**Product**
A rail-mounted tunnel inspection robot with a fire-fighting follower, and the rail that both hang from.

**Who needs it and why**
Power utilities patrol their cable tunnels on foot. They want faults found earlier, and a first attack on a fire before anyone goes in. Each set is ordered for one tunnel and kept up by a small local crew.

**Volume**
- 40 sets a year

**Line and size**
- Concrete roof; straight runs, slopes up to 5 %
- Lowest point at most 950 mm below the roof, so that people can walk beneath
- At most 500 mm wide, wherever the cameras point
- Each unit at most 40 kg, for two people to lift

**Patrol**
- At least 1 m/s
- 25.6 V on board; 85 W on patrol for at least 4 h
- No power along the tunnel. Existing docks on one side charge through two sprung shoes, one above the other at 26 mm centres, 10 A
- Damp, dust and hosing: IP65

**Seeing**
- Visible and thermal pictures, in the dark and with spray on the windows
- Endless turning at 50°/s or more; tilt at least 80° up and down at 30°/s or more
- Each camera axis takes 6 N·m, and a later camera may weigh 1 kg more
- Senses gas, smoke, temperature and humidity

**Fire**
- At least 2.5 kg of dry powder
- Released only by people, never by the robot's own computer

**Safety and service**
- A failed wheel or a runaway must not drop a unit
- A stop button within reach halts all motion
- Worn running parts are changed without opening the sealed electronics

**Maker**
A small machine builder with machining, sheet-metal, welding, printing and assembly. Its suppliers offer castings, forgings, mouldings, extrusions, gears, springs, circuit boards and coatings.

# The design

**Hanging from a rail, and not nodding**

I start with the weight. The first estimate is 30 kg for the inspection unit and 25 kg for the follower, but they could grow to 32 kg and, with steel vessels, a carrier and a metal box, 33 kg. I size the running gear for these, 314 and 324 N.

The rail is an I-section with the wheels on its lower flange. Strength doesn't set its size. The worst place is the rail's rear end, where the two units stand 0.92 and 0.35 m beyond the last hanger: 324 × 0.92 + 314 × 0.35 = 408 N·m, under 10 MPa in a section 120 mm high. The running gear sets it. A 25 mm tyre each side of a 6 mm web, with 4 mm to the web and 2 mm to the edge, makes 68 mm of width. The 100 mm between flanges takes a 70 mm wheel, with a measuring wheel and safety hooks beside it. A long line of one section justifies an extrusion die, in 6063-T6.

A toothed rack would give sure drive, but it would have to stay clean and in pitch across every joint. I prefer friction, and then the nod is the problem. The drive pulls at the treads while the mass hangs about 140 mm lower. On a 100 mm wheelbase, the inspection unit's 314 N alone lets an axle lift at 314 × 50 / 140 = 112 N, less than I need. So two sprung arms press rollers up under the rail, 72 mm before and behind the middle, with 300 N each. The limit becomes (314 × 50 + 300 × 100) / 140 = 326 N. The follower hangs a little lower and comes to about 308 N. If it weighs just 25 kg and has spent its 3 kg of powder, 216 N are left, and its limit falls to (216 × 50 + 300 × 100) / 150 = 272 N. So I cap the drive at 300 N peak on the inspection unit and at 250 N on the follower, which are thin margins.

The pressing costs rolling drag. Tyres and rollers together carry about 1,760 N, with 240 N of it on the rail's edges; at an assumed 3 % that is 53 N. A 5 % slope adds 16 N. A 200 W servo of 0.64 N·m through a 10:1 gearbox, at 85 %, gives 5.4 N·m, or 155 N at a 35 mm wheel radius. At 3,000 rpm it runs 1.1 m/s. That leaves over 85 N to accelerate.

One motor on each side would mean two drives to keep in step, and two housings reaching 243 mm from the rail make 486 mm, nearly all the width allowed. I use one motor in a tall tower, and a cross shaft 3.4 mm below the rail takes the torque to the other side. On each side a pinion drives two equal gears, so all four tyres pull.

When one axle carries everything, a tyre takes 924 / 2 = 462 N. At the end of the wheel's keyway, 22.5 mm from the tyre's middle, that makes 10.4 N·m on about 125 mm³: 83 MPa, reversed at each turn. Doubled for the keyway's notch, that stays under the roughly 240 MPa that 303 stainless endures.

The rail sits 45 mm off the body's middle, so the weight hangs about 42 mm to the tower's side. That is 314 × 0.042 = 13 N·m. Two pairs of edge rollers, 110 mm apart in height, take it with 60 N each. They are 26 mm in diameter and run without play; the others are 25 mm and clear the rail by 0.5 mm.

Four stainless hooks reach 20 mm over the flange, 3 mm above it, in case a wheel fails. They also meet the buffers. A runaway brings 0.5 × 33 × 1.1² = 20 J, and two 50 mm absorbers take it with about 300 N a hook, or over 500 N if the motor still pushes at its 300 N peak. In normal use a proximity switch trips 160 mm earlier; braking at 150 N needs 33 × 1.1² / (2 × 150) = 0.13 m.

**A head that stays where it points**

The cameras sit in two pods either side of a centre housing. A belt drive on each axis would need a brake to hold its aim. A single-start worm of 12 mm pitch diameter has a lead angle of 4.8° and holds unpowered while friction exceeds 0.08; with grease and the rail's vibration, that is to be tested. A small stepper, a 2:1 belt and a 50-tooth wheel make 100:1.

Running needs little: 1 kg more camera, even right at the window, 64 mm ahead of the axis, is 0.6 N·m, plus the seals. I rate each axis at 3 N·m. At 40 % efficiency that asks 0.075 N·m of a motor that holds 0.18. Its stall gives 0.18 × 100 × 0.4 = 7 N·m, above the 6 N·m asked. A tolerance ring in each wheel slips at 9 N·m, before a knock harms the teeth. Both axes use the same cartridge.

Endless pan needs a slip ring, so the head turns round a hollow fixed spindle on two 6005 bearings. Tilt only covers 180°, so each pod's flat cable is wound round the tilt shaft like a clock spring, which is simpler and carries video without rubbing contacts. A film of water blurs the zoom camera's view and is opaque to the thermal one, so a small motor wipes each window. Both pods have the same front plate. The thermal pod's is turned half round, so that its blade too parks on the outer side; its camera hangs head down and turns the picture back.

**A body hung from one plate**

A 6 mm aluminium deck carries everything. Four turned pillars pass through the body to its floor and take the head, or the follower's vessels, so the 2 mm sheet tray carries only light parts and keeps water out. At 40 sets, moulds for the shell would stand idle. Tray and racks are laser-cut and bent 5052, and the side panels are flat. The noses have a curved front, a sloping chin, a window frame and screw lugs, so they are printed in PA12. The drive covers are flame-retardant ABS strips bent hot, each with a milled crown. Lids, gear cases and the neck are milled; shafts, hubs and caps are turned.

A 25.6 V, 20 Ah pack holds 512 Wh. It slides out through the near side opening. The charging contacts are on the far side, where both units pass a dock.

The follower's box stands in the plume of a fire, where plastic would soften, so it is welded from 1.5 mm aluminium. Two bought 1.5 kg extinguishers hang from a 10 mm carrier. Their valves are fed through the safety contactor, a key switch and a relay that the control room closes, all in series. The board's processor commands neither switch nor relay. The valves' plugs are coded so that they don't enter the sensors' sockets.

The stop button opens the contactor's coil circuit. Drive power goes and the motor's spring brake falls in; the head's motors lose their enable or supply.

**Building and reaching it again**

The near side plate gets its wheels, cross shaft, arms, two foot blocks and pinion; the far plate slides on with its own wheels, then its pinion, the cases and the motor follow. The carriage is dowelled to the deck over its springs. Electronics hang under the deck before the tray closes. The head is built on its housing and lid, joined, then bolted to the pillars. The cables from its board have enough slack to lower the housing 70 mm and reach the plugs. Both units run onto the open rail before its end stops are fitted.

For new tyres the far plate comes off the foot blocks sideways, and the body stays shut.

**Against the brief**

- Speed: met, 1.1 m/s. Slope: met, 69 N needed of 155 N.
- Depth below the roof: met, 850 mm to the follower's sprinklers, with 25 mm left at the roof for levelling.
- Roof anchors: about 1 kN on the rear hanger's two bonded M10 rods, to be pull-tested on site.
- Width: met, 438 mm, the circle that the lamps sweep.
- Mass: met on the estimate, at most 32 and 33 kg; to be weighed.
- Running time: met at 85 W, 512 / 85 = 6 h; driving without a pause takes more than that against the drag above, so a patrol's mean is to be measured.
- Charging: met, two contacts at 26 mm centres, rated 10 A.
- IP65: to be tested. The drive covers are open toward the rail, so servo, gearbox and driver are each bought as IP65.
- Pan and tilt: travel met, endless and 90° each way. The 60 and 40°/s are to be tested.
- 6 N·m an axis and 1 kg more camera: to be tested; the sums above give 7 N·m near standstill.
- Visible pictures in the dark and in spray, and the four kinds of sensing: equipment fitted, to be tested.
- Thermal pictures in spray: wiper fitted, to be tested. Before release the germanium's hard coating has to be tested against grit under the blade.
- Powder: met, 3 kg. Release by people only: met by the wiring, provided the sprinklers come without heat bulbs, which the parts list must still state.
- Wheel failure and runaway: hooks and buffers fitted, to be tested. But 600 N at the buffers puts 150 × 0.14 = 21 N·m on each of the four M10 hanger rods, about 390 MPa; class 4.8 yields at 340. The rail needs a lengthwise brace to the roof, which isn't in the model yet.
- Stop button: missed in part. Each unit has its own, which halts that unit but not the other. Both hang 640 mm below the roof, so reach depends on the tunnel's height, which the buyer must give. Before release a safety-rated radio link, tested for its reach in the tunnel, must halt both units when either button is pressed or the link is lost. Once the tunnel is empty, the control room must be able to override a lost link, though not the follower's own button, so that the follower can still drive to a fire and people can release its powder.
- Worn running parts changed with the body shut: met for the carriage, all above the deck; missed for the head's belts and worm gears, which share its board's housing and need their own.

The model still lacks the radio link between the units and the control room's override. Their modules, aerials and place in the contactors' coil circuits have to be worked out.

Some weaknesses stay open. The axles have little in hand: the inspection unit's lifts at about 319 N if it weighs just 30 kg, against a 300 N peak, and the follower's at about 272 N, light and empty, against 250 N. These rest on guessed mass heights, to be measured before release, with lower peaks if need be. The spring brake must be ordered under 0.8 N·m, or it lifts the follower's axle. The off-centre weight keeps four edge rollers loaded all the time. The cameras turn fully upward, but the body hides the view above about 31° ahead and 42° to the side; whether the buyer needs that view has yet to be asked.

design.py (build123d, millimetres) builds the pieces and their assembly, and ends with product, the parts list, where each made piece names the folder of its shop programs. Its other words: bodies: what moves as one, the first standing still; joins: how the copies of a body hold; joints: a tree, each at 0 in the pose drawn; stops: copies that meet at the end of a range; couples: gears, screws, belts and cables; springs: their two ends; cables: drawn only; order: each copy with the way it comes from, and how far; show: about six seconds of the product at work; stands: false if it is held, hung or bolted down; mounted: what a wall, door or bench holds; yearly: how many are made in a year; spec: the ratings, loads, sizes and flows of such a product; drives: what moves each axis; tools: tool points with their payload. Part 1 of 6:

FILE: design.py
"""Rail-mounted tunnel inspection robot with its fire-fighting follower, on a length of their rail."""

import math
from functools import cache

from build123d import *


def grid(across, along, at=(0, 0)):
    """The four corners of a hole pattern."""
    return [(at[0] + i * across / 2, at[1] + j * along / 2) for i in (-1, 1) for j in (-1, 1)]


def ring(circle, count, start=0):
    """Places spaced evenly on a bolt circle."""
    turns = [math.radians(start + 360 * k / count) for k in range(count)]
    return [(circle / 2 * math.cos(t), circle / 2 * math.sin(t)) for t in turns]


def mirrored(half):
    """A whole outline from its right half."""
    return half + [(-c[0], *c[1:]) for c in half[::-1]]


# ---------------------------------------------------------------- standards
PITCH = {3: 0.5, 4: 0.7, 5: 0.8, 6: 1, 8: 1.25, 10: 1.5, 12: 1.75}  # ISO metric coarse
TAP_DRILL = {3: 2.5, 4: 3.3, 5: 4.2, 6: 5, 8: 6.8, 10: 8.5, 12: 10.2}
CLEAR = {3: 3.4, 4: 4.5, 5: 5.5, 6: 6.6, 8: 9, 10: 11}  # ISO 273 medium
SINK = {3: 6.8, 4: 9, 5: 11.2, 6: 13.5}  # countersinks for ISO 10642
CLINCH = {3: (4.2, 6.3, 1.5), 4: (5.4, 7.9, 2)}  # self-clinching nuts: hole, across, high
RUN_OUT = 4  # pitches of drilled hole under a blind thread
KEY, KEY_SHAFT, KEY_HUB = 4, 2.5, 1.8  # DIN 6885: width, depth in the shaft, depth in the hub
KEY_SHORT, KEY_LONG = 10, 20
CLIP_SLOT = 1.1  # DIN 471 groove for a ring 1 thick
LEAD_IN = 0.5  # chamfer on seats, spigots and shaft ends
EDGE_BREAK = 0.3  # brushed off the cut edges of pieces that are too large for the tumbler
SLIP = 0.02  # clearance of a hub that slides on, or a dowel in its second part
GRIP = 0.02  # interference of a bearing or dowel in its seat
SHEET, BEND_R = 2, 2  # bent aluminium parts
SHELL_WALL = 3  # plastic covers
SHOULDER_D, SHOULDER_L, SHOULDER_HEAD, SHOULDER_THREAD = 6, 16, (10, 4.5), 9.5  # ISO 7379 shoulder screw, M5
FOAM, SEAL_GAP, SEAL_W = 3, 2, 8  # closed-cell foam gaskets are drawn as cut, and squeezed by a third into their gap
GASKET_STOP = {3: 6, 4: 8, 6: 12}  # a ring round each screw, as high as the gap, carries its pull
GASKET_EYE = {m: d - 0.3 for m, d in GASKET_STOP.items()}  # the foam grips the ring
COVER_HALF, HOOK_T, HOOK_TOP = 105, 4, 33

# ---------------------------------------------------------------- rail and hangers
RAIL_X, RAIL_Z = -45, 450  # middle of the rail's underside
RAIL_W, RAIL_H, FLANGE, WEB, ROOT_R = 68, 120, 10, 6, 3
RECESS_W, RECESS_H = 20, 4
RECESS_R = 0.5  # the die rounds both lips of the recess
RAIL_LONG, RAIL_SHORT = 2300, 800
SPLICE_Y, SPLICE_GAP = -545, 1
RAIL_SECTION = mirrored([(RECESS_W / 2, RECESS_H), (RECESS_W / 2, 0, RECESS_R), (RAIL_W / 2, 0, 1), (RAIL_W / 2, FLANGE, 1), (WEB / 2, FLANGE, ROOT_R),
                         (WEB / 2, RAIL_H - FLANGE, ROOT_R), (RAIL_W / 2, RAIL_H - FLANGE, 1), (RAIL_W / 2, RAIL_H, 1)])
ROD_SPAN = 36  # across the top flange, for drop rods and splice bolts
SPLICE_PLATE, SPLICE_STRIP = (60, 200, 6), (RECESS_W - 0.5, 150, RECESS_H)
SPLICE_BOLTS = [(x * ROD_SPAN / 2, y) for y in (-75, -25, 25, 75) for x in (-1, 1)]
STRIP_SCREWS = [(0, y) for y in (-60, -20, 20, 60)]
STRIP_TAP = 8
HANGER_Y = (-1045, 560)
CHANNEL_L, CHANNEL, CHANNEL_WALL, CHANNEL_TOP = 250, 40, 3, RAIL_Z + 375
ANCHOR_SPAN, HANGER_SPAN = 210, 104
ANCHOR_L, ANCHOR_BELOW = 130, 15  # anchor rods, bonded 90 deep in the roof; 25 stay free for levelling
HANGER_PLATE, HANGER_PLATE_Z = (140, 50, 6), RAIL_Z + 286
SLEEVE_L = CHANNEL_TOP - CHANNEL_WALL - HANGER_PLATE_Z - HANGER_PLATE[2]
DROP_ROD_L = 200
STOP_LEG, STOP_WALL, STOP_H = 50, 6, 36  # end stops
STOP_FROM_END, STOP_Z, STOP_BOLTS = 70, 31, (22, 40)
BUFFER_D, BUFFER_L, BUFFER_FRONT, BUFFER_OUT = 20, 110, 45, 28  # M20 x 1.5 shock absorbers
BUFFER_ROD, BUFFER_STROKE, BUFFER_CAP = 6, 50, (18, 10)  # a pair takes the 20 J of a runaway with about 300 N on each hook
BUFFER_PROUD = BUFFER_FRONT + BUFFER_STROKE + BUFFER_CAP[1]
FLAG, FLAG_Z, FLAG_SCREWS = (6, 230, 20), 97, ring(180, 2)  # steel target of a limit switch; each end has its own side of the web
FLAG_FROM_END, FLAG_GAP = 265, 2  # it trips 160 before the buffers and stays tripped through their stroke; braking from full speed takes 140

# ---------------------------------------------------------------- carriage; "out" is measured from the rail's middle
RED_Y = 955  # the follower's place behind the white unit
WHEEL_D, WHEEL_W, RIM_D, WHEEL_OUT, WHEEL_BASE = 70, 25, 56, 7, 100
WHEEL_Z = RAIL_Z + FLANGE + WHEEL_D / 2
AXLE_D, B6001 = 12, (12, 28, 8)
MODULE, TEETH, BACKLASH, GEAR_W, GEAR_HUB = 1.5, 50, 0.1, 8, 6
GEAR_L = GEAR_W + GEAR_HUB
GEAR_HOLES, GEAR_HOLE_D = ring(44, 6, 30), 14
CROSS_DROP = math.sqrt((MODULE * TEETH) ** 2 - (WHEEL_BASE / 2) ** 2)
WHEEL_AT = [(WHEEL_BASE / 2, 0), (-WHEEL_BASE / 2, 0)]
CROSS_AT = (0, -CROSS_DROP)
GEAR_AT = WHEEL_AT + [CROSS_AT]
PLATE_OUT, PLATE_T = 42, 10
PLATE_FACE = PLATE_OUT + PLATE_T
ROLLER_D, ROLLER_W, ROLLER_COLLAR, ROLLER_ALONG = 25, 10, 1, 89  # the guide rollers clear the rail's edges by 0.5
LOAD_ROLLER_D = 2 * PLATE_OUT + PLATE_T - RAIL_W  # the weight hangs 42 to the near side; the near low and far high rollers run on the edges and take its 14 N m
PRESSURE_ROLLER_W = 18
ROLLERS = {"Roller": (ROLLER_D, ROLLER_W, 20), "Load roller": (LOAD_ROLLER_D, ROLLER_W, 20), "Pressure roller": (ROLLER_D, PRESSURE_ROLLER_W, 30)}  # across, wide, screw
DECK_TOP, DECK_T = RAIL_Z - 100, 6
PLATE_FOOT, WING_LOW, WING_HIGH, PLATE_TOP = DECK_TOP + 0.5 - WHEEL_Z, RAIL_Z + 11 - WHEEL_Z, RAIL_Z + RAIL_H - 11 - WHEEL_Z, 88
WING, STEM = COVER_HALF - SHELL_WALL - HOOK_T, 74  # the hooks on the wings reach the cover
PLATE_OUTLINE = mirrored([(56, PLATE_FOOT), (STEM, WING_LOW - 20), (STEM, WING_LOW, 2), (WING, WING_LOW), (WING, WING_HIGH), (STEM, WING_HIGH, 2), (STEM, PLATE_TOP, 5)])
BLOCK, BLOCK_ALONG = (2 * PLATE_OUT, 16, 30), 42  # two blocks carry the side plates, so that the far one comes off sideways for a change of tyres
BLOCK_SCREW_UP, BLOCK_DOWEL_UP, BLOCK_FEET, BLOCK_PIN = 22, 8, ring(44, 2), [(10, 0)]
BLOCK_TAP, DOWEL_DEEP, DOWEL_SLOT = 12, 9, (7, 5.1)
FOOT_PIN_DEEP, DECK_PIN_DEEP = 11.5, 4  # the dowel's hole and slot are blind, so that the deck stays tight
ROLLER_TAP, HOOK_TAP = 10, 9
SEAT_RELIEF = 24  # bore behind a 6001, clear of its inner ring
LIMIT_AT = (-60, RAIL_Z + FLAG_Z - WHEEL_Z)
MEASURE_D, MEASURE_GIVE = 32, 2.5  # a sprung arm holds the measuring wheel up against the top flange, and follows it so far each way
MEASURE_AT, MEASURE_PIVOT = (0, RAIL_Z + RAIL_H - FLANGE - MEASURE_D / 2 - WHEEL_Z), (55, 66)
MEASURE_ARM = [(-11, 38, 5), (11, 38, 5), (11, 58, 7), (64, 58, 4), (64, 74, 4), (-11, 74, 8)]
MEASURE_ARM_OUT, MEASURE_ARM_T, SMALL_BUSH = PLATE_FACE + 1.1, SHOULDER_L - 2.2, (8, 6, 12)
MEASURE_SPRING_ALONG, MEASURE_POCKET = 24, (8.5, 3.5)
MEASURE_SPRING = (8, 0.8, 7, 33)  # outside, wire, coils, free length: 16 N as fitted, 9 N at the wheel
CASE_R, CASE_ROOM_R, CASE_H, CASE_ROOM, CASE_NOTCH = 43.5, 40.5, 28, 17, 17
CASE_SCREWS, CASE_DOWELS = [(0, 26), (-48.5, -57), (48.5, -57)], [(-56, -47.5), (56, -47.5)]
CASE_DOWEL_DEEP = 8
CASE_SEAT_DEEP, CASE_RELIEF_DEEP = B6001[2] + 0.3, B6001[2] + 1  # the outer bearings float, so that the case's screws cannot preload them
CASE_TIP_ROOM = 2  # recess in the idle case for the cross shaft's end and its circlip
CASE_FACE = PLATE_FACE + CASE_H
GEARBOX_PILOT, GEARBOX_SCREWS, GEARBOX_CBORE = 40, ring(52, 4, 45), (9.5, 5.5)  # output face of a size 60 planetary gearbox
GEARBOX_SIDE, GEARBOX_AXIS, GEARBOX_UP, GEARBOX_RATIO = 62, 71, 42, 10
SERVO_SIDE, SERVO_L, SERVO_PILOT, SERVO_FLANGE, SERVO_SCREWS = 60, 102, 50, 7, ring(70, 4, 45)  # 60 mm servo face
AXLE_END, COLLAR_OUT, AXLE_TAP = 15.5, PLATE_FACE + GEAR_L, 12
JOURNAL_OUT = PLATE_FACE + CASE_ROOM
WHEEL_KEY_OUT, GEAR_KEY_OUT, GEARBOX_KEY_OUT = 37, PLATE_FACE + GEAR_L / 2, 97
CROSS_FAR, CROSS_NEAR, CROSS_GROOVE, CROSS_MIDDLE = -69.5, 112, 11.5, 15
SHIM = (AXLE_D, 18, 1)  # DIN 988, under the far circlip; picked at assembly, from 0.1 to 1.9, to suit the rolled thickness of both side plates
FAR_CLIP_OUT = COLLAR_OUT + SHIM[2]
ARM_PIVOT, ARM_ROLLER, ARM_W = (22, RAIL_Z - 38), (50, 38 - ROLLER_D / 2), 24  # pivot along and up; roller from the pivot
ARM_OUTLINE = [(-11, -11, 8), (58, -11, 4), (58, 33, 7), (42, 33, 7), (-11, 9, 10)]
BUSH_D, BUSH_L, BUSH_FLANGE, TIE_D, TIE_GROOVE, TIE_TAP = 12, 10, 18, 10, 9.6, 12
TIE_AT = [(s * ARM_PIVOT[0], ARM_PIVOT[1] - WHEEL_Z) for s in (1, -1)]
TIE_CLIP = ARM_W / 2 + 1.1
SPRING_ALONG, SPRING_POCKET = 40, (21, 5)
SPRING_D, SPRING_WIRE, SPRING_COILS, SPRING_FREE = 20, 3.2, 9, 73.5  # 375 N as fitted, 300 N at the rollers: both axles stay down under the drive's peak
SPRING_L = ARM_PIVOT[1] + ARM_OUTLINE[0][1] + SPRING_POCKET[1] - DECK_TOP
POST_D, ARM_GIVE = 12, 1  # after so many degrees the arm meets the post in its spring, which limits the nod at a buffer
POST_L = round(SPRING_L - (SPRING_ALONG + POST_D / 2 - LEAD_IN) * math.tan(math.radians(ARM_GIVE)), 1)
ARM_RISE = 0.8  # off the rail the arm rises so far, to the head of a shoulder screw in the post; its rollers then climb the rail's end with 160 N
# heights of the hook are from the wheel axis
HOOK_OUTLINE = [(14, -32, 2), (62, -32, 1), (62, -50, 1), (53, -50, 1), (53, -73, 2), (70, -73, 2), (70, HOOK_TOP, 2), (38, HOOK_TOP, 2), (38, 0, 4), (14, -12, 2)]
HOOK_SCREWS = [(PLATE_OUT + PLATE_T / 2, up) for up in (-8, 14)]
COVER_SCREWS = [(60, -65), (60, 25)]

# ---------------------------------------------------------------- drive covers; heights are from the deck
COVER_H, SLOT_OUT, SLOT_FLOOR, COVER_EDGE_R = 268, 53, 87, 6
CROWN_H, CROWN_SPIGOT, CROWN_WALL, CROWN_ROOM_R, WELD_PLAY = 8, 3, 6, 8, 0.2  # a milled crown is solvent-welded into each bent wall; the paint fills the seam
WALL_H, COVER_LIP = COVER_H - CROWN_H, 23
TOWER_OUT, BULGE_OUT, BULGE_ROOT, BULGE_HALF = 205, 243, 72, 60
NEAR_PLAN = [(TOWER_OUT, COVER_HALF, 12), (TOWER_OUT, BULGE_ROOT, 4), (BULGE_OUT, BULGE_HALF, 9)]
FAR_PLAN = [(96, COVER_HALF, 20), (123, 95, 9)]
TOWER_SCREW = (178, 224)
BRACKET_X, BRACKET_HALF, BRACKET_H, BRACKET_FOOT, BRACKET_EAR = 140, 55, 233, 24, 18
BRACKET_SCREWS = [(-15, -45), (-15, 45)]
BRACKET_WINDOWS, BRACKET_WINDOW = (32, 198), (80, 24)
DRIVER, DRIVER_UP, DRIVER_SCREWS = (80, 110, 38), 120, grid(94, 90)

# ---------------------------------------------------------------- body; heights are from its underside
BODY_Z, BODY_HALF, NOSE_Y, SEAM_Y, TAIL_Y = DECK_TOP - 110, 165, -293, -212, 262
BODY_H = DECK_TOP - DECK_T - BODY_Z
NOSE_R, CORNER_R, TAIL_R, CHIN_ANGLE = 370, 40, 1, 17
TRIM_W, TRIM_H, SKIN_IN = 8, 10, 0.5
DECK_LIP, GROOVE_W, GROOVE_DEEP, GROOVE_PLAY = 3, 3, 3.5, 0.1  # the deck reaches out under the trim; a groove in it holds each side panel's upper edge against its gasket
SHELL_H, TRAY_HALF, TRAY_LIP = BODY_H - SEAL_GAP, BODY_HALF - SHEET - SEAL_GAP, 20
TRAY_END = TAIL_Y - SKIN_IN
TRAY_SECTION = mirrored([(TRAY_HALF - TRAY_LIP, SHELL_H - SHEET / 2), (TRAY_HALF - SHEET / 2, SHELL_H - SHEET / 2), (TRAY_HALF - SHEET / 2, SHEET / 2)])
HATCH, HATCH_AT = (390, 71, 8), (25, 54.5)  # service openings behind the side panels; the battery slides out by the near one
NOSE_SCREWS, TAIL_SCREWS, MID_SCREWS = [(-195, 13), (-195, 62)], [(240, 13), (240, 62)], [(-55, 13), (100, 13)]
PANEL_SCREWS = NOSE_SCREWS + MID_SCREWS + TAIL_SCREWS
TRAY_SCREWS = [(s * (TRAY_HALF - 13), y) for s in (-1, 1) for y in (-190, -120, 120, 240)]  # clear of the drive covers
INSERT_HOLE, INSERT_L = 4, 5
TAIL_LEG, SEAM_GAP, NOSE_RIM, TONGUE_L = 32, 0.4, 4, 5  # nose and rear wall sit in the tray with a gap for sealant
WINDOW, WINDOW_UP, WINDOW_Y, WINDOW_LEDGE = (84, 42, 2), 54, -288, 4
FINDER_Y, FINDER_SPAN = -280, 96  # range finder behind the window
BIG_HOLE, SMALL_HOLE = 22.3, 12.2  # IEC 60947-5-1 panel hole; M12 devices
CHIN_HOLES = [(-119, -234), (-70, -236), (-24, -238), (46, -238), (119, -234)]
RED_CHIN_HOLES = [CHIN_HOLES[k] for k in (0, 3, 4)]  # only the outer ones look past the extinguisher box
TAIL_PROBES, RELEASE_AT, KEY_SWITCH_AT, BODY_VENT_AT = ring(150, 2), (25, 0), (-25, 0), (115, 0)  # in the rear wall
TAIL_UP = 55
GAS_AT, SMOKE_AT, BEACON_AT, STATUS_AT, ANTENNA_AT = (-8, -197), (-21, -143), (0, 172), (115, 225), (147, 115)
PILLAR_AT, PILLAR_D, PILLAR_TAP = grid(96, 86), 16, 16
PILLAR_L = BODY_H - SHEET
NECK_HOLE, BOX_SOCKETS = 62, ring(44, 6, 60)  # each lead of the extinguisher box plugs into the floor
VALVE_SOCKETS = BOX_SOCKETS[::3]  # these two are B-coded: a valve's plug enters none of the live, A-coded sensor sockets
BATTERY, BATTERY_AT = (260, 160, 68), (-20, 136, 20)
RACK_ENDS, RACK_HANGER, RACK_FOOT, RACK_RIM, RACK_PLAY = (-138, 106), 38, 19, 14, 0.5
RACK_TAB, RACK_TAB_UP, RACK_WINDOW = (22, 40), 65, (80, 110)
COMPUTER, COMPUTER_AT, COMPUTER_SCREWS = (120, 110, 42), (-75, -125), grid(90, 122)
RADIO, RADIO_AT, CONTACTOR, CONTACTOR_AT = (60, 68, 26), (-106, -19), (60, 68, 52), (91, -18)
EAR_SCREWS = [(0, -40), (0, 40)]
BOARD_T, CONTROLLER, CONTROLLER_AT, CONTROLLER_SCREWS, CONTROLLER_POST = 1.6, (120, 90), (75, -145), grid(110, 80) + ring(50, 2, 90), 10
GLAND_AT = [(70, -75), (105, -75), (-128, 26)]
READER, READER_AT, READER_SCREWS = (44, 44, 24), (RAIL_X, 232), ring(58, 2)  # behind the covers, with nothing between it and the rail
CHARGER, CHARGER_AT, CHARGER_SCREWS = (90, 46, 8), (-10, 55), ring(102, 2)  # on the far side panel, where both units pass a dock's sprung shoes
LEAD_HOLE, LEAD_SPIGOT = 10, (9, 8)
SOCKETS = {"finder": (-43.5, -36), "computer": (-29, -36), "chin": (-14.5, -36), "floor": (0, -36), "output 1": (14.5, -36), "output 2": (29, -36), "reader": (43.5, -36),
           "drive": (-34.5, 36), "head": (-16, 36), "battery": (0, 36), "contactor": (14.5, 36), "odometer": (29, 36), "radio": (43.5, 36),
           "box": (54, 17), "tail": (54, 2), "arming": (54, -11), "release": (-54, -15)}
SPRING_AT = [(RAIL_X, s * (ARM_PIVOT[0] + SPRING_ALONG)) for s in (1, -1)]
BLOCK_AT = [(RAIL_X, s * BLOCK_ALONG) for s in (1, -1)]

# ---------------------------------------------------------------- head; heights are from the tilt axis
TILT_Z, TILT = BODY_Z - 150, 15
FLANGE_SIZE, NECK_FLANGE, NECK, NECK_H = (120, 110, 12), 8, (80, 80, 16), 52
NECK_TOP = BODY_Z - SEAL_GAP - TILT_Z
NECK_ROOM, PAN_SEAL, VENT_DOWN = 66, (60, 72, 8), 20
HOUSING, HOUSING_LOW, HOUSING_HIGH, TUBE_WALL = (80, 120, 6), -34, 90, 3
LID_CAP, LID_SPIGOT, LID_PLAY, LID_SCREW_IN, LID_SCREW_Y, LID_TAP = 4, 9, 0.15, 5, 42, 7
END_WALL, END_DEEP = 2.6, LID_SPIGOT + 0.5  # the tubes' ends are milled inside to fit their lids
LID_FOAM, LID_GAP = 2, 1.4  # a gasket under each cap, squeezed by 30 %
LID_SCREW_X = 22  # the bottom lid's screws lie in the front and rear walls, clear of the pods
LID_UNDER, LID_TOP = HOUSING_HIGH - LID_SPIGOT, HOUSING_HIGH + LID_CAP
B6005, B6804, B625, TILT_SEAL = (25, 47, 12), (20, 32, 7), (5, 16, 5), (20, 30, 5)
HUB_LOW, HUB_H, HUB_LIP, HUB_THROAT, HUB_SCREWS, HUB_TAP = 88, 46, 3, 41, ring(53.5, 4, 45), 7
PAN_SPACER = HUB_H - HUB_LIP - 2 * B6005[2]
SPINDLE_FLANGE, SPINDLE_COLLAR, SPINDLE_PILOT, SPINDLE_BORE, SPINDLE_END = (50, 5), 31, 22, 12, 49.5
SPINDLE_SCREWS, SLIP_RING_SCREWS = ring(40, 3, 60), ring(35, 3)
WORM_MODULE, WORM_TEETH, WORM_D, WORM_L, WORM_PLAY = 1, 50, 12, 16, 0.04
WORM_ANGLE = math.degrees(math.asin(WORM_MODULE / WORM_D))
WORM_LEAD = round(math.pi * WORM_MODULE / math.cos(math.radians(WORM_ANGLE)), 3)
WORM_CENTRES = round((WORM_TEETH * WORM_LEAD / math.pi + WORM_D) / 2, 1)
WORM_TIP, WORM_ROOT, WORM_NECK = WORM_D + 2 * WORM_MODULE, WORM_D - 2.5 * WORM_MODULE, 8
WORM_WHEEL_W, WORM_WHEEL_HUB, HOLLOW_D = 10, 3, 20
CLUTCH_D, CLUTCH_BORE, CLUTCH_GRIP = 28, 30, 0.06  # a tolerance ring in each worm wheel slips at 9 N m, before a knock harms the teeth
CLUTCH_END = WORM_WHEEL_W / 2 + 0.1  # its keyed sleeve carries the clamping force past the wheel, which has 0.1 of play between flange and collar
CLUTCH_TOP, CLUTCH_FLANGE, CLUTCH_BOSS = WORM_WHEEL_W / 2 + WORM_WHEEL_HUB, 33, 23.5  # the boss bears on a 6804's inner ring alone
CHEEK_IN, CHEEK_T, CARRIER_BASE, CARRIER_FLOOR, CARRIER_FRONT, CARRIER_BACK, CARRIER_TALL = 16.5, 4, 17, 9, 10, 22.5, 46.5
CHEEK_OUT = CHEEK_IN + CHEEK_T
CARRIER_SCREWS, CARRIER_CBORE = [(-14, -8), (-14, 8)], (8, 4.5)  # the mesh is set within their clearance holes
STEPPER_AT, STEPPER, STEPPER_L, STEPPER_PILOT, STEPPER_PITCH = (-6, 29.7), 35, 34, 22, 26  # NEMA 14 face
BELT_PITCH, BELT_W, PULLEY_TEETH, PULLEY_Z, PULLEY_L = 2, 6, (40, 20), 22.5, 13.5  # GT2
BELT_SLACKEN, BELT_TIGHTEN = 1.5, 0.5  # the motor slides so far in its slots
E_CLIP_Z, E_CLIP_SLOT, SHAFT_FLAT, WORM_FLAT_L = CHEEK_OUT + 1, 0.75, 2, 6
PAN_WORM_Z, TILT_WORM_X = LID_UNDER - CARRIER_BASE, CARRIER_BASE - HOUSING[0] / 2 + TUBE_WALL
ENCODER_D, ENCODER_L, PICKUP, PICKUP_R, PICKUP_SCREWS = 34, 16, (20, 16, 11), 29, [(5, -5), (5, 5)]
PICKUP_ANGLE, PICKUP_SPACER = 45, 8
CAP_IN, CAP_L, CAP_FLANGE, CAP_SPIGOT, CAP_THROAT, CAP_SCREWS = 28, 16, (54, 4.3), 37, 27, ring(45, 3)
CAP_FACING, TILT_END_PLAY = 0.3, 0.2  # the housing is faced to width under both caps, and the shaft floats between them
SHAFT_END_D, SHAFT_HALF, SHAFT_MIDDLE_D, SHAFT_BORE = 15, 66, 23, 7
RIBBON_W, RIBBON_T, RIBBON_X = 5.6, 0.8, 5  # each pod's flat cable is wound round the tilt shaft like a clock spring, in a chamber of its own
GUARD_R, GUARD_RIM, GUARD_HALF, GUARD_CHEEK, GUARD_EYE = 19, 1.2, 10.5, 1.5, 24
GUARD_LEGS, GUARD_LEG_D = [(33, -4), (26, 19)], 8  # forward of the tilt axis and below it
CLAMP, CLAMP_Y, CLAMP_BLOCK_H, CLAMP_GROOVE = (2 * (GUARD_HALF - GUARD_CHEEK) - 0.4, 10, SHEET), -25, 8, (RIBBON_W + 0.4, RIBBON_T - 0.2)  # it squeezes both ribbons by a quarter
STOP_PIN_R, STOP_PIN_D, STOP_PIN_IN, OVERTRAVEL = 35, 6, 7.5, 3  # hard stops so many degrees past the tilt range
HEAD_BOARD, HEAD_BOARD_Y, HEAD_BOARD_POST = (68, 68), 19, 40
HEAD_BOARD_SCREWS, ROTOR_D, GROMMET_BORE, GROMMET_HOLE = grid(62, 60, (0, HEAD_BOARD_Y)), 8.5, 8, 12
HEAD_SOCKETS = {"slip ring": (-27, 5.5), "pan motor": (24, 8), "tilt motor": (17, 47), "pan encoder": (0, 47), "tilt encoder": (15, -10), "left pod": (-7, 12), "right pod": (7, 12)}
SIDE_PLUG = (8.5, 3.4)  # the slip ring's plug lies flat and faces the axis: its wires leave so far from the pins and above the board, 4 under the pan nut
POD, POD_X, POD_FRONT, POD_REAR = (100, 100, 6), 95, 60, 54  # the tube's ends lie so far before and behind the tilt axis
POD_IN = POD_X - POD[0] / 2
FRONT_CAP, REAR_CAP, REAR_R, POD_SCREW_X = 4, 7, 5, 22
GLASS_D, GLASS_T, GLASS_PLAY, APERTURE = 66, 3, 0.4, 62
POD_HUB_L, POD_HUB_D, POD_HUB_PILOT, POD_HUB_SCREWS, POD_ACCESS = 16, 48, 26, ring(38, 4, 45), 36
POD_HUB_FLANGE, POD_HUB_SOCKET = 13, 5  # the hub reaches over the shaft's ground seat to its shoulder; the ring nut is tightened to 15 N m
O_RING, O_RING_GROOVE, O_RING_IN = 1.5, (22.3, 2), 2.5  # ISO 3601, 20 x 1.5, squeezed by 23 %; it keeps the weather from key and nut
CAMERA_SCREWS, CAMERA_DROP, SHELF_W, SHELF_L, SHELF_SCREWS = grid(76, 40), 42, 44, 62, [(0, 25), (0, 50)]
WIPER_AT, WIPER_L, WIPER_PARK, WIPER_SWEEP = (37, 37), 80, 15, 95
WIPER_LAND = 3  # the front plate reaches so far past the parked blade
LAMP_X, LAMP_D, LAMP_L, LAMP_WAIST, LAMP_DISC, LAMP_FLAT = 186, 62, 62, 44, 18, 19
LENS_D, LENS_T, LAMP_ROOM = 52, 2, (48, 14)
LED_SCREWS, LED_TAP, LAMP_LEAD = [ring(38, 5, 90)[k] for k in (0, 2, 3)], 6, 6
FOOT_D, FOOT_T, FOOT_STEM, FOOT_PILOT_H = 66, 3, 22, 2.5
FOOT_L = LAMP_X - LAMP_FLAT - POD_X - POD[0] / 2
FOOT_FLANGE_SCREWS, FOOT_LAMP_SCREWS = ring(56, 2, 90), ring(14, 2)
PAN_RING, CAP_RING, POD_RING, FOOT_RING, LAMP_RING = PAN_SEAL[0], 34, 28, 40, LAMP_LEAD  # bores of the O-rings that seal the head's fixed joints, with the cord and squeeze of the tilt shaft's
RING_DEEP, RING_WIDE = (O_RING_GROOVE[0] - HOLLOW_D) / 2, O_RING_GROOVE[1]

# ---------------------------------------------------------------- extinguisher box; heights are from its underside
BOX_HALF, BOX_H, BOX_TIP, BOX_NOSE, BOX_SHOULDER, BOX_SLOPE = 135, 200, 262, 40, 195, 185
BOX_CHIN, BOX_BROW, BOX_CORNER_R, BOX_KEEL_R = 52, 162, 35, 40
BOX_T, BOX_BEND_R = 1.5, 3  # sheet aluminium, which stands the plume of a fire below it
BOX_JOINT = 168  # an end wall and a brow are TIG-welded to each half, and the seams dressed before coating
BOX_Z = BODY_Z - BOX_H
VESSEL_Y, VESSEL_D, VESSEL_H, VESSEL_STUD, NOZZLE_HOLE = 125, 160, 160, 8, 70
CARRIER_HALF, CARRIER_END, CARRIER_T = BOX_HALF - BOX_T - 0.1, 160, 10
BOX_SCREWS, BOX_SCREW_DOWN, BOX_TAP = (-145, -25, 25, 145), 6, 14
BAND_W, BAND_T, BAND_R = 84, 1.5, 3
FLAME_AT, TWIN_AT, TWIN_EYES, TWIN_D = (70, -212), (0, -232), ring(16, 2), 10

BASE, TOP = (Align.CENTER, Align.CENTER, Align.MIN), (Align.CENTER, Align.CENTER, Align.MAX)
X, Y, Z = Vector(1, 0, 0), Vector(0, 1, 0), Vector(0, 0, 1)


# ================================================================ features
def face(origin, normal, across=None):
    """A plane to work on, or to stand a part on."""
    return Plane(origin, x_dir=across, z_dir=normal)


def level(z):
    """A face that looks up."""
    return Plane.XY.offset(z)


def shifted(points, by):
    return [(x + by[0], y + by[1]) for x, y in points]


def outline(corners):
    """A sketch through corners (x, y) or (x, y, radius)."""
    with BuildSketch() as sketch:
        Polygon(*[c[:2] for c in corners], align=None)
        for c in corners:
            if len(c) > 2:
                fillet(sketch.vertices().sort_by_distance((c[0], c[1], 0))[0], c[2])
    return sketch.sketch


def strip(middle, thick=SHEET, radius=BEND_R):
    """The section of a strip that is bent square at each corner of its middle line."""
    line = [Vector(p) for p in middle]
    ways = [(b - a).normalized() for a, b in zip(line, line[1:])]
    sides = []
    for side in (1, -1):
        out = [Z.cross(way) * (side * thick / 2) for way in ways]
        bends = [(*tuple(p + a + b)[:2], radius if side * u.cross(v).Z > 0 else radius + thick) for p, a, b, u, v in zip(line[1:], out, out[1:], ways, ways[1:])]
        sides.append([tuple(line[0] + out[0])[:2], *bends, tuple(line[-1] + out[-1])[:2]])
    return outline(sides[0] + sides[1][::-1])


def chamfered(profile):
    """Corners (diameter, z) or (diameter, z, chamfer) as points (radius, z)."""
    corners, points = [Vector(c[0] / 2, c[1]) for c in profile], []
    for k, (c, p) in enumerate(zip(profile, corners)):
        near = (corners[k - 1], corners[(k + 1) % len(corners)])
        points += [p + (q - p).normalized() * c[2] for q in near] if len(c) > 2 else [p]
    return [(p.X, p.Y) for p in points]


def turned(profile):
    """The half section of a round piece, to revolve about Z."""
    with BuildSketch(Plane.XZ) as sketch:
        Polygon(*chamfered(profile), align=None)
    return sketch.sketch


def sleeve(bore, outside, length, edge=0.3):
    return [(bore, 0, edge), (outside, 0, edge), (outside, length, edge), (bore, length, edge)]


def holes(plane, points, d, depth):
    with Locations(plane), Locations(*points):
        Cylinder(d / 2, depth, align=TOP, mode=Mode.SUBTRACT)


def mouths(plane, points, d, outer):
    with Locations(plane), Locations(*points):
        Cone(d / 2, outer / 2, (outer - d) / 2, align=TOP, mode=Mode.SUBTRACT)


def seats(plane, points, d, depth):
    """Bores with a lead-in."""
    holes(plane, points, d, depth)
    mouths(plane, points, d, d + 2 * LEAD_IN)


def sunk(plane, points, m, depth):
    """Countersunk clearance holes."""
    holes(plane, points, CLEAR[m], depth)
    mouths(plane, points, CLEAR[m], SINK[m])


def tapped(plane, points, m, depth):
    """Blind threads, with the drilled hole under them."""
    holes(plane, points, m, depth)
    holes(plane, points, TAP_DRILL[m], depth + RUN_OUT * PITCH[m])


def ring_groove(plane, bore):
    """The groove in a face for an O-ring of that bore."""
    with BuildSketch(plane) as groove:
        Circle(bore / 2 + RING_WIDE)
        Circle(bore / 2, mode=Mode.SUBTRACT)
    extrude(groove.sketch, -RING_DEEP, mode=Mode.SUBTRACT)


def cut_edges(sheet, thick=SHEET):
    """The edges where the narrow cut faces of a sheet meet its two sides."""
    cuts = [side for side in sheet.faces() if 2 * side.area < thick * sum(edge.length for edge in side.edges())]
    every = ShapeList(edge for side in cuts for edge in side.edges())
    return every.filter_by(lambda edge: every.count(edge) == 1)


def key_plane(d, z):
    """The floor of a keyway that faces +X in a shaft along Z."""
    return face((d / 2 - KEY_SHAFT, 0, z), X, Z)


def shaft_keyway(d, z, length=KEY_SHORT):
    with BuildSketch(key_plane(d, z)) as slot:
        SlotOverall(length, KEY)
    extrude(slot.sketch, KEY, mode=Mode.SUBTRACT)


def hub_keyway(d, low, high, wide=KEY, deep=KEY_HUB):
    with Locations((0, 0, low)):
        Box(d / 2 + deep, wide, high - low, align=(Align.MIN, Align.CENTER, Align.MIN), mode=Mode.SUBTRACT)


def involute_teeth(module, teeth, backlash, helix=0):
    """The outline of a 20 degree gear with a tooth on +X; each flank is an arc through three points of its involute."""
    slant = math.cos(math.radians(helix))
    pressure, pitch = math.atan(math.tan(math.radians(20)) / slant), module * teeth / slant / 2
    base, radii = pitch * math.cos(pressure), (pitch - 1.25 * module, pitch, pitch + module)
    roll = lambda r: math.tan(a := math.acos(min(base / r, 1))) - a
    half = [math.pi / 2 / teeth - backlash / 2 / pitch + roll(pitch) - roll(r) for r in radii]
    edges = []
    for k in range(teeth):
        at = lambda i, side, tooth=k: Vector(radii[i], 0).rotate(Axis.Z, 360 * tooth / teeth + side * math.degrees(half[i]))
        edges += [Edge.make_three_point_arc(at(0, -1), at(1, -1), at(2, -1)), Edge.make_line(at(2, -1), at(2, 1)),
                  Edge.make_three_point_arc(at(2, 1), at(1, 1), at(0, 1)), Edge.make_line(at(0, 1), at(0, -1, k + 1))]
    return Face(Wire(edges))


def plate(size):
    with BuildSketch() as sketch:
        RectangleRounded(size[0], size[1], min(size[2], 4))
    return sketch.sketch


def rounded_box(size, inset=0):
    """A sketch (width, length, corner radius), drawn in by inset all round."""
    with BuildSketch() as sketch:
        RectangleRounded(size[0] - 2 * inset, size[1] - 2 * inset, size[2] - inset)
    return sketch.sketch


# ================================================================ rail
def rail_hangers(length):
    """Drop rod holes of the long or the short length, from its spliced end."""
    way = 1 if length == RAIL_LONG else -1
    return [(s * ROD_SPAN / 2, way * (y - SPLICE_Y)) for y in HANGER_Y if way * (y - SPLICE_Y) > 0 for s in (-1, 1)]


RAIL_BOLTS, RAIL_STRIP_SCREWS = [p for p in SPLICE_BOLTS if p[1] > 0], [p for p in STRIP_SCREWS if p[1] > 0]
RAIL_RECESS, RAIL_WEB = face((0, 0, RECESS_H), -Z, -X), Plane.YZ.offset(WEB / 2)


def rail_stop_holes(length):
    return [(length - STOP_FROM_END + along, STOP_Z) for along in STOP_BOLTS]


def rail_flag_holes(length):
    return shifted(FLAG_SCREWS, (length - FLAG_FROM_END, FLAG_Z))


def rail(length):
    with BuildPart() as bar:
        with BuildSketch(Plane.XZ.offset(-length)):
            add(outline(RAIL_SECTION))
        extrude(amount=length - SPLICE_GAP / 2)
        chamfer(bar.faces().filter_by(Axis.Y).edges(), EDGE_BREAK)
        holes(level(RAIL_H), RAIL_BOLTS, 8, FLANGE)
        holes(level(RAIL_H), rail_hangers(length), 10, FLANGE)
        tapped(RAIL_RECESS, RAIL_STRIP_SCREWS, 4, STRIP_TAP)
        holes(RAIL_WEB, rail_stop_holes(length), CLEAR[6], WEB)
        holes(RAIL_WEB, rail_flag_holes(length), 5, WEB)
    return bar.part


@cache
def make_rail():
    return rail(RAIL_LONG)


@cache
def make_short_rail():
    return rail(RAIL_SHORT)


@cache
def make_splice_plate():
    with BuildPart() as splice:
        extrude(plate(SPLICE_PLATE), SPLICE_PLATE[2])
        holes(level(SPLICE_PLATE[2]), SPLICE_BOLTS, CLEAR[8], SPLICE_PLATE[2])
    return splice.part


@cache
def make_splice_strip():
    with BuildPart() as splice:
        extrude(plate(SPLICE_STRIP), RECESS_H)
        sunk(level(RECESS_H), STRIP_SCREWS, 4, RECESS_H)
    return splice.part


CHANNEL_HOLES = ring(ANCHOR_SPAN, 2) + ring(HANGER_SPAN, 2)
HANGER_HOLES = ring(HANGER_SPAN, 2) + ring(ROD_SPAN, 2)


@cache
def make_hanger_channel():
    with BuildPart() as channel:
        Box(CHANNEL_L, CHANNEL, CHANNEL, align=BASE)
        with Locations((0, 0, CHANNEL_WALL)):
            Box(CHANNEL_L, CHANNEL - 2 * CHANNEL_WALL, CHANNEL, align=BASE, mode=Mode.SUBTRACT)
        holes(level(CHANNEL_WALL), CHANNEL_HOLES, CLEAR[10], CHANNEL_WALL)
    return channel.part


@cache
def make_hanger_plate():
    with BuildPart() as hanger:
        extrude(plate(HANGER_PLATE), HANGER_PLATE[2])
        holes(level(HANGER_PLATE[2]), HANGER_HOLES, CLEAR[10], HANGER_PLATE[2])
    return hanger.part


SLEEVE_D, SLEEVE_WALL = 18, 3


@cache
def make_hanger_sleeve():
    with BuildPart() as tube:
        Cylinder(SLEEVE_D / 2, SLEEVE_L, align=BASE)
        holes(level(SLEEVE_L), [(0, 0)], SLEEVE_D - 2 * SLEEVE_WALL, SLEEVE_L)
    return tube.part


STOP_BOLT_FACE, STOP_BUFFER_FACE = face((STOP_WALL, 0, 0), X, Y), face((0, 0, 0), -Y, X)
STOP_BOLT_HOLES, STOP_BUFFER_HOLE = [(along, 0) for along in STOP_BOLTS], [(BUFFER_OUT - WEB / 2, 0)]


@cache
def make_stop_angle():
    with BuildPart() as angle:
        with BuildSketch():
            Polygon((0, 0), (STOP_LEG, 0), (STOP_LEG, STOP_WALL), (STOP_WALL, STOP_WALL), (STOP_WALL, STOP_LEG), (0, STOP_LEG), align=None)
        extrude(amount=STOP_H / 2, both=True)
        holes(STOP_BOLT_FACE, STOP_BOLT_HOLES, CLEAR[6], STOP_WALL)
        holes(STOP_BUFFER_FACE, STOP_BUFFER_HOLE, BUFFER_D, STOP_WALL)
    return angle.part


FLAG_FACE = Plane.YZ.offset(FLAG[0])


@cache
def make_limit_flag():
    with BuildPart() as flag:
        Box(*FLAG, align=(Align.MIN, Align.CENTER, Align.CENTER))
        sunk(FLAG_FACE, FLAG_SCREWS, 5, FLAG[0])
    return flag.part


# ================================================================ carriage
PLATE_EDGE = {"low": face((0, WING_LOW, PLATE_T / 2), -Y, X), "high": face((0, WING_HIGH, PLATE_T / 2), Y, X)}
WING_ENDS = [face((s * WING, 0, PLATE_T / 2), X * s, Y) for s in (1, -1)]
ROLLER_HOLES, WING_HOLES = ring(2 * ROLLER_ALONG, 2), [(up, 0) for _, up in HOOK_SCREWS]
FOOT_HOLES, FOOT_DOWEL_HOLES = (shifted(ring(2 * BLOCK_ALONG, 2), (0, DECK_TOP + up - WHEEL_Z)) for up in (BLOCK_SCREW_UP, BLOCK_DOWEL_UP))
MEASURE_HOLE = 12 + 2 * MEASURE_GIVE  # the encoder's M12 nose meets it at both ends of its arm's swing


@cache
def make_side_plate():
    outer = level(PLATE_T)
    with BuildPart() as side:
        extrude(outline(PLATE_OUTLINE), PLATE_T)
        holes(outer, GEAR_AT, SEAT_RELIEF, PLATE_T)
        seats(outer, GEAR_AT, B6001[1] - GRIP, B6001[2])
        holes(outer, CASE_SCREWS + [MEASURE_PIVOT], 5, PLATE_T)
        holes(outer, CASE_DOWELS, 4 - GRIP, PLATE_T)
        holes(outer, [LIMIT_AT], 12, PLATE_T)  # M12 x 1, for a limit switch
        holes(outer, [MEASURE_AT], MEASURE_HOLE, PLATE_T)
        sunk(outer, TIE_AT, 5, PLATE_T)
        holes(outer, FOOT_HOLES, CLEAR[6], PLATE_T)
        holes(outer, FOOT_DOWEL_HOLES, 5 + SLIP, PLATE_T)
        for edge in ("low", "high"):
            tapped(PLATE_EDGE[edge], ROLLER_HOLES, 6, ROLLER_TAP)
        for end in WING_ENDS:
            tapped(end, WING_HOLES, 4, HOOK_TAP)
    return side.part


BLOCK_ENDS, BLOCK_UNDER = [face((s * PLATE_OUT, 0, 0), X * s, Y * s) for s in (1, -1)], face((0, 0, 0), -Z, X)


@cache
def make_foot_block():
    with BuildPart() as foot:
        Box(*BLOCK, align=BASE)
        tapped(BLOCK_UNDER, BLOCK_FEET, 6, BLOCK_TAP)
        holes(BLOCK_UNDER, BLOCK_PIN, 5 - GRIP, FOOT_PIN_DEEP)
        for end in BLOCK_ENDS:
            tapped(end, [(0, BLOCK_SCREW_UP)], 6, BLOCK_TAP)
            holes(end, [(0, BLOCK_DOWEL_UP)], 5 - GRIP, DOWEL_DEEP)
    return foot.part


MEASURE_MIDDLE = MEASURE_ARM_OUT + MEASURE_ARM_T / 2
CASE_SPRING_SEAT = face((MEASURE_SPRING_ALONG, -CASE_R, PLATE_FACE - MEASURE_MIDDLE), -Y, X)
CASE_SEAT = B6001[1] + SLIP / 2  # the case slides on over bearings that are pressed on their shafts


def case_outline():
    with BuildSketch() as sketch:
        Polygon(*GEAR_AT, align=None)
        offset(amount=CASE_R)
        with Locations(MEASURE_AT):
            Circle(CASE_NOTCH, mode=Mode.SUBTRACT)
    return sketch.sketch


def gear_case(driven):
    """Its joint face lies on z = 0 and looks up; the driven one carries the gearbox, the idle one the measuring arm's spring."""
    joint, floor = level(0), level(-CASE_ROOM)
    gears, screws, dowels = ([(x, -y) for x, y in points] for points in (GEAR_AT, CASE_SCREWS, CASE_DOWELS))
    with BuildPart() as case:
        with BuildSketch(level(-CASE_H)):
            add(case_outline(), rotation=180)
        extrude(amount=CASE_H)
        holes(joint, gears, 2 * CASE_ROOM_R, CASE_ROOM)
        seats(floor, gears[:2], CASE_SEAT, CASE_SEAT_DEEP)
        holes(floor, gears[:2], SEAT_RELIEF, CASE_RELIEF_DEEP)
        holes(joint, screws, CLEAR[5], CASE_H)
        holes(joint, dowels, 4 + SLIP, CASE_DOWEL_DEEP)
        if driven:
            holes(floor, gears[2:], GEARBOX_PILOT, CASE_H)
            holes(floor, shifted(GEARBOX_SCREWS, gears[2]), CLEAR[5], CASE_H)
            holes(floor, shifted(GEARBOX_SCREWS, gears[2]), *GEARBOX_CBORE)
        else:
            holes(floor, gears[2:], SEAT_RELIEF, CASE_TIP_ROOM)
            holes(CASE_SPRING_SEAT, [(0, 0)], *MEASURE_POCKET)
    return case.part


@cache
def make_motor_gear_case():
    return gear_case(True)


@cache
def make_idle_gear_case():
    return gear_case(False)


GEAR_BLANK = [(AXLE_D + SLIP, 0, 0.3), (17, 0), (17, 0.5), (22, 0.5), (22, GEAR_HUB, 1), (MODULE * (TEETH + 2), GEAR_HUB), (MODULE * (TEETH + 2), GEAR_L), (AXLE_D + SLIP, GEAR_L, 0.3)]


@cache
def make_gear():
    with BuildPart() as gear:
        revolve(turned(GEAR_BLANK), Axis.Z)
        extrude(involute_teeth(MODULE, TEETH, BACKLASH), GEAR_L, dir=Z, mode=Mode.INTERSECT)
        hub_keyway(AXLE_D, 0, GEAR_L)
        holes(level(GEAR_L), GEAR_HOLES, GEAR_HOLE_D, GEAR_L)
    return gear.part


AXLE_TIP = JOURNAL_OUT + B6001[2] - 0.5
WHEEL_SHAFT = [(0, AXLE_END), (AXLE_D, AXLE_END, LEAD_IN), (AXLE_D, COLLAR_OUT), (16, COLLAR_OUT), (16, JOURNAL_OUT), (AXLE_D, JOURNAL_OUT), (AXLE_D, AXLE_TIP, LEAD_IN), (0, AXLE_TIP)]

@cache
def make_wheel_shaft():
    with BuildPart() as shaft:
        revolve(turned(WHEEL_SHAFT), Axis.Z)
        tapped(face((0, 0, AXLE_END), -Z), [(0, 0)], 5, AXLE_TAP)
        shaft_keyway(AXLE_D, WHEEL_KEY_OUT)
        shaft_keyway(AXLE_D, GEAR_KEY_OUT)
    return shaft.part


HUB_FLOOR, HUB_NOSE = AXLE_END - 0.5 - WHEEL_OUT, PLATE_FACE - B6001[2] - WHEEL_OUT
WHEEL_HUB = [(22, 0, LEAD_IN), (RIM_D, 0), (RIM_D, WHEEL_W), (21, WHEEL_W), (21, HUB_NOSE - 0.5), (17, HUB_NOSE - 0.5), (17, HUB_NOSE), (AXLE_D + SLIP, HUB_NOSE, 0.3), (AXLE_D + SLIP, HUB_FLOOR), (22, HUB_FLOOR)]


PEG_D, PEG_L, PEGS = 10, 3, 4  # the tyre is bonded to the roughened and primed rim, and keyed in its blind holes
PEG = [(0, -PEG_L - 0.3 * PEG_D), (PEG_D, -PEG_L), (PEG_D, 1), (0, 1)]
RIM_SPOTS = [face((x, y, WHEEL_W / 2), (x, y, 0), Z) for x, y in ring(RIM_D, PEGS)]


@cache
def make_wheel_hub():
    peg = round_piece(PEG)
    with BuildPart() as hub:
        revolve(turned(WHEEL_HUB), Axis.Z)
        hub_keyway(AXLE_D, 0, HUB_NOSE)
        with Locations(*RIM_SPOTS):
            add(peg, mode=Mode.SUBTRACT)
    return hub.part


@cache
def make_tyre():
    peg = round_piece(PEG)
    with BuildPart() as tyre:
        revolve(turned([(RIM_D, 0), (WHEEL_D, 0, 1), (WHEEL_D, WHEEL_W, 1), (RIM_D, WHEEL_W)]), Axis.Z)
        with Locations(*RIM_SPOTS):
            add(peg)
    return tyre.part


def clip_groove(d, groove, start, width=CLIP_SLOT):
    return [(d, start), (groove, start), (groove, start + width), (d, start + width)]


CROSS_END_D, CROSS_SHOULDER = AXLE_D - SLIP, PLATE_FACE - B6001[2]  # only the near bearing's seat is tight; the far bearing slides on
CROSS_SHAFT = [(0, CROSS_FAR), (CROSS_END_D, CROSS_FAR, LEAD_IN), *clip_groove(CROSS_END_D, CROSS_GROOVE, -FAR_CLIP_OUT - CLIP_SLOT), (CROSS_END_D, -PLATE_OUT), (CROSS_MIDDLE, -PLATE_OUT),
               (CROSS_MIDDLE, CROSS_SHOULDER), (AXLE_D, CROSS_SHOULDER), (AXLE_D, PLATE_FACE), (CROSS_END_D, PLATE_FACE), *clip_groove(CROSS_END_D, CROSS_GROOVE, COLLAR_OUT),
               (CROSS_END_D, CROSS_NEAR, LEAD_IN), (0, CROSS_NEAR)]
CROSS_KEYS = [(-GEAR_KEY_OUT, KEY_SHORT), (GEAR_KEY_OUT, KEY_SHORT), (GEARBOX_KEY_OUT, KEY_LONG)]


@cache
def make_cross_shaft():
    with BuildPart() as shaft:
        revolve(turned(CROSS_SHAFT), Axis.Z)
        for out, length in CROSS_KEYS:
            shaft_keyway(AXLE_D, out, length)
    return shaft.part


TIE_ROD = [(0, -PLATE_OUT), (TIE_D, -PLATE_OUT, LEAD_IN), *clip_groove(TIE_D, TIE_GROOVE, -TIE_CLIP - CLIP_SLOT), *clip_groove(TIE_D, TIE_GROOVE, TIE_CLIP), (TIE_D, PLATE_OUT, LEAD_IN), (0, PLATE_OUT)]


@cache
def make_tie_rod():
    with BuildPart() as rod:
        revolve(turned(TIE_ROD), Axis.Z)
        for s in (1, -1):
            tapped(face((0, 0, s * PLATE_OUT), Z * s), [(0, 0)], 5, TIE_TAP)
    return rod.part


ARM_UNDER, ARM_OVER = face((SPRING_ALONG, ARM_OUTLINE[0][1], 0), -Y, X), face((SPRING_ALONG, ARM_OUTLINE[2][1], 0), Y, X)
ARM_CBORE = (SHOULDER_HEAD[0] + 1.5, round(ARM_PIVOT[1] + ARM_OUTLINE[2][1] - (DECK_TOP + POST_L + SHOULDER_L - ARM_RISE), 1))
ARM_HOLE = (SHOULDER_D + 1, ARM_OUTLINE[2][1] - ARM_OUTLINE[0][1])


@cache
def make_pressure_arm():
    with BuildPart() as arm:
        extrude(outline(ARM_OUTLINE), ARM_W / 2, both=True)
        for s in (1, -1):
            seats(face((0, 0, s * ARM_W / 2), Z * s), [(0, 0)], BUSH_D, ARM_W / 2)
        holes(level(ARM_W / 2), [ARM_ROLLER], 6, ARM_W)
        holes(ARM_UNDER, [(0, 0)], *SPRING_POCKET)
        holes(ARM_UNDER, [(0, 0)], *ARM_HOLE)
        holes(ARM_OVER, [(0, 0)], *ARM_CBORE)
    return arm.part


def coil_spring(outside, wire, length):
    with BuildPart() as spring:
        Cylinder(outside / 2, length, align=BASE)
        holes(level(length), [(0, 0)], outside - 2 * wire, length)
    return spring.part


@cache
def make_pressure_spring():
    return coil_spring(SPRING_D, SPRING_WIRE, SPRING_L)


SPRING_POST = [(0, 0), (POST_D, 0, LEAD_IN), (POST_D, POST_L, LEAD_IN), (0, POST_L)]


@cache
def make_spring_post():
    with BuildPart() as post:
        revolve(turned(SPRING_POST), Axis.Z)
        tapped(face((0, 0, 0), -Z), [(0, 0)], 6, PILLAR_TAP)
        tapped(level(POST_L), [(0, 0)], 5, TIE_TAP)
    return post.part


MEASURE_UNDER = face((MEASURE_SPRING_ALONG, MEASURE_ARM[2][1], MEASURE_ARM_T / 2), -Y, X)
MEASURE_SPRING_L = MEASURE_ARM[2][1] - CASE_R + 2 * MEASURE_POCKET[1]


@cache
def make_measuring_arm():
    with BuildPart() as arm:
        extrude(outline(MEASURE_ARM), MEASURE_ARM_T)
        holes(level(MEASURE_ARM_T), [MEASURE_AT], 12, MEASURE_ARM_T)  # M12 x 1, for the encoder
        for side in (level(MEASURE_ARM_T), face((0, 0, 0), -Z, X)):
            seats(side.shift_origin((*MEASURE_PIVOT, side.origin.Z)), [(0, 0)], SMALL_BUSH[0], MEASURE_ARM_T / 2)
        holes(MEASURE_UNDER, [(0, 0)], *MEASURE_POCKET)
    return arm.part


@cache
def make_measuring_spring():
    return coil_spring(*MEASURE_SPRING[:2], MEASURE_SPRING_L)


@cache
def make_hook():
    """Reaches over the flange, meets the buffer and carries the cover."""
    with BuildPart() as hook:
        extrude(outline(HOOK_OUTLINE), HOOK_T / 2, both=True)
        holes(level(HOOK_T / 2), HOOK_SCREWS, CLEAR[4], HOOK_T)
        holes(level(HOOK_T / 2), COVER_SCREWS, 4, HOOK_T)
    return hook.part


COVER_HOLES = [(out, up + WHEEL_Z - DECK_TOP) for out, up in COVER_SCREWS]


def cover_plan(corners, start, inset=0):
    """A cover seen from above, from start outward."""
    with BuildSketch() as sketch:
        add(outline([(-20, -COVER_HALF), *[(x, -y, r) for x, y, r in corners], *corners[::-1], (-20, COVER_HALF)]))
        if inset:
            offset(amount=-inset)
        split(bisect_by=Plane.YZ.offset(start))
    return sketch.sketch


def cover_wall(corners, screws):
    """Bent hot from one strip of ABS. Its two skirts reach under the rail."""
    with BuildPart() as wall:
        with BuildSketch():
            add(cover_plan(corners, SPLICE_GAP / 2))
            add(cover_plan(corners, 0, SHELL_WALL), mode=Mode.SUBTRACT)
        extrude(amount=WALL_H)
        with Locations((0, 0, SLOT_FLOOR)):
            Box(2 * SLOT_OUT, 2 * COVER_HALF, WALL_H, align=BASE, mode=Mode.SUBTRACT)
        holes(Plane.XZ.offset(COVER_HALF), screws, CLEAR[4], 2 * COVER_HALF)
    return wall.part


def crown_spigot(corners):
    return cover_plan(corners, SLOT_OUT, SHELL_WALL + WELD_PLAY)


def crown_room(corners):
    """Width, length and corner radius of the pocket in a crown, and its middle."""
    out, half, _ = max(corners, key=lambda c: (c[0] - SLOT_OUT) * c[1])
    return (out - SLOT_OUT - 2 * CROWN_WALL, 2 * (half - CROWN_WALL), CROWN_ROOM_R), ((out + SLOT_OUT) / 2, 0)


def cover_crown(corners):
    """It sits on the wall's upper edge, at z = 0."""
    room, middle = crown_room(corners)
    with BuildPart() as crown:
        extrude(cover_plan(corners, SLOT_OUT), CROWN_H, dir=Z)
        fillet(crown.edges().group_by(Axis.Z)[-1], COVER_EDGE_R)
        extrude(crown_spigot(corners), CROWN_SPIGOT, dir=-Z)
        with BuildSketch(level(-CROWN_SPIGOT)), Locations(middle):
            RectangleRounded(*room)
        extrude(amount=CROWN_SPIGOT + CROWN_H - SHELL_WALL, mode=Mode.SUBTRACT)
    return crown.part


def cover_seats(screws):
    """Where each screw's head bears on the front and rear walls."""
    return [face((out, s * COVER_HALF, up), Y * s, X * -s) for s in (1, -1) for out, up in screws]


@cache
def make_tower_cover():
    return cover_wall(NEAR_PLAN, COVER_HOLES + [TOWER_SCREW])


@cache
def make_slim_cover():
    return cover_wall(FAR_PLAN, COVER_HOLES)


@cache
def make_tower_crown():
    return cover_crown(NEAR_PLAN)


@cache
def make_slim_crown():
    return cover_crown(FAR_PLAN)


@cache
def make_cover_lip():
    """Hangs from the crown on the rail's side, and keeps drips and fingers out."""
    with BuildPart() as lip:
        Box(2 * (COVER_HALF - SHELL_WALL - WELD_PLAY), COVER_LIP, SHELL_WALL, align=(Align.CENTER, Align.MAX, Align.MIN))
    return lip.part


@cache
def make_bulge_floor():
    """Closes the tower cover's bulge, which overhangs the deck."""
    with BuildPart() as floor:
        extrude(cover_plan(NEAR_PLAN, TOWER_OUT + 2, SHELL_WALL + WELD_PLAY), SHELL_WALL, dir=Z)
    return floor.part


EAR_HALF, EAR_HOLE = COVER_HALF - SHELL_WALL, (TOWER_SCREW[0] + RAIL_X - BRACKET_X, TOWER_SCREW[1])
BRACKET_UPRIGHT = [(-BRACKET_FOOT, SHEET / 2), (SHEET / 2, SHEET / 2), (SHEET / 2, BRACKET_H)]
BRACKET_YOKE = [(x, s * (EAR_HALF - SHEET / 2)) for x, s in ((-BRACKET_EAR, -1), (SHEET / 2, -1), (SHEET / 2, 1), (-BRACKET_EAR, 1))]
BRACKET_BACK = Plane.YZ.offset(SHEET)


@cache
def make_driver_bracket():
    with BuildPart() as bracket:
        with BuildSketch(Plane.XZ):
            add(strip(BRACKET_UPRIGHT))
        extrude(amount=BRACKET_HALF, both=True)
        with BuildSketch(level(BRACKET_H - BRACKET_EAR)):
            add(strip(BRACKET_YOKE))
        extrude(amount=BRACKET_EAR)
        with BuildSketch(BRACKET_BACK):
            with Locations(*[(0, up) for up in BRACKET_WINDOWS]):
                RectangleRounded(*BRACKET_WINDOW, 6)
        extrude(amount=-SHEET, mode=Mode.SUBTRACT)
        holes(level(SHEET), BRACKET_SCREWS, CLEAR[4], SHEET)
        holes(BRACKET_BACK, shifted(DRIVER_SCREWS, (0, DRIVER_UP)), CLINCH[4][0], SHEET)
        holes(Plane.XZ.offset(EAR_HALF), [EAR_HOLE], CLINCH[4][0], 2 * EAR_HALF)
    return bracket.part


# ================================================================ body
def body_plan(grow=0):
    """The body seen from above, grown by so much all round."""
    with BuildSketch() as sketch:
        with Locations((0, NOSE_Y + NOSE_R)):
            Circle(NOSE_R + grow)
        with Locations((0, TAIL_Y + grow)):
            Rectangle(2 * (BODY_HALF + grow), 2 * NOSE_R, align=(Align.CENTER, Align.MAX), mode=Mode.INTERSECT)
        fillet(sketch.vertices().sort_by(Axis.Y)[:2], CORNER_R + grow)
        if TAIL_R + grow > 0:
            fillet(sketch.vertices().sort_by(Axis.Y)[-2:], TAIL_R + grow)
    return sketch.sketch
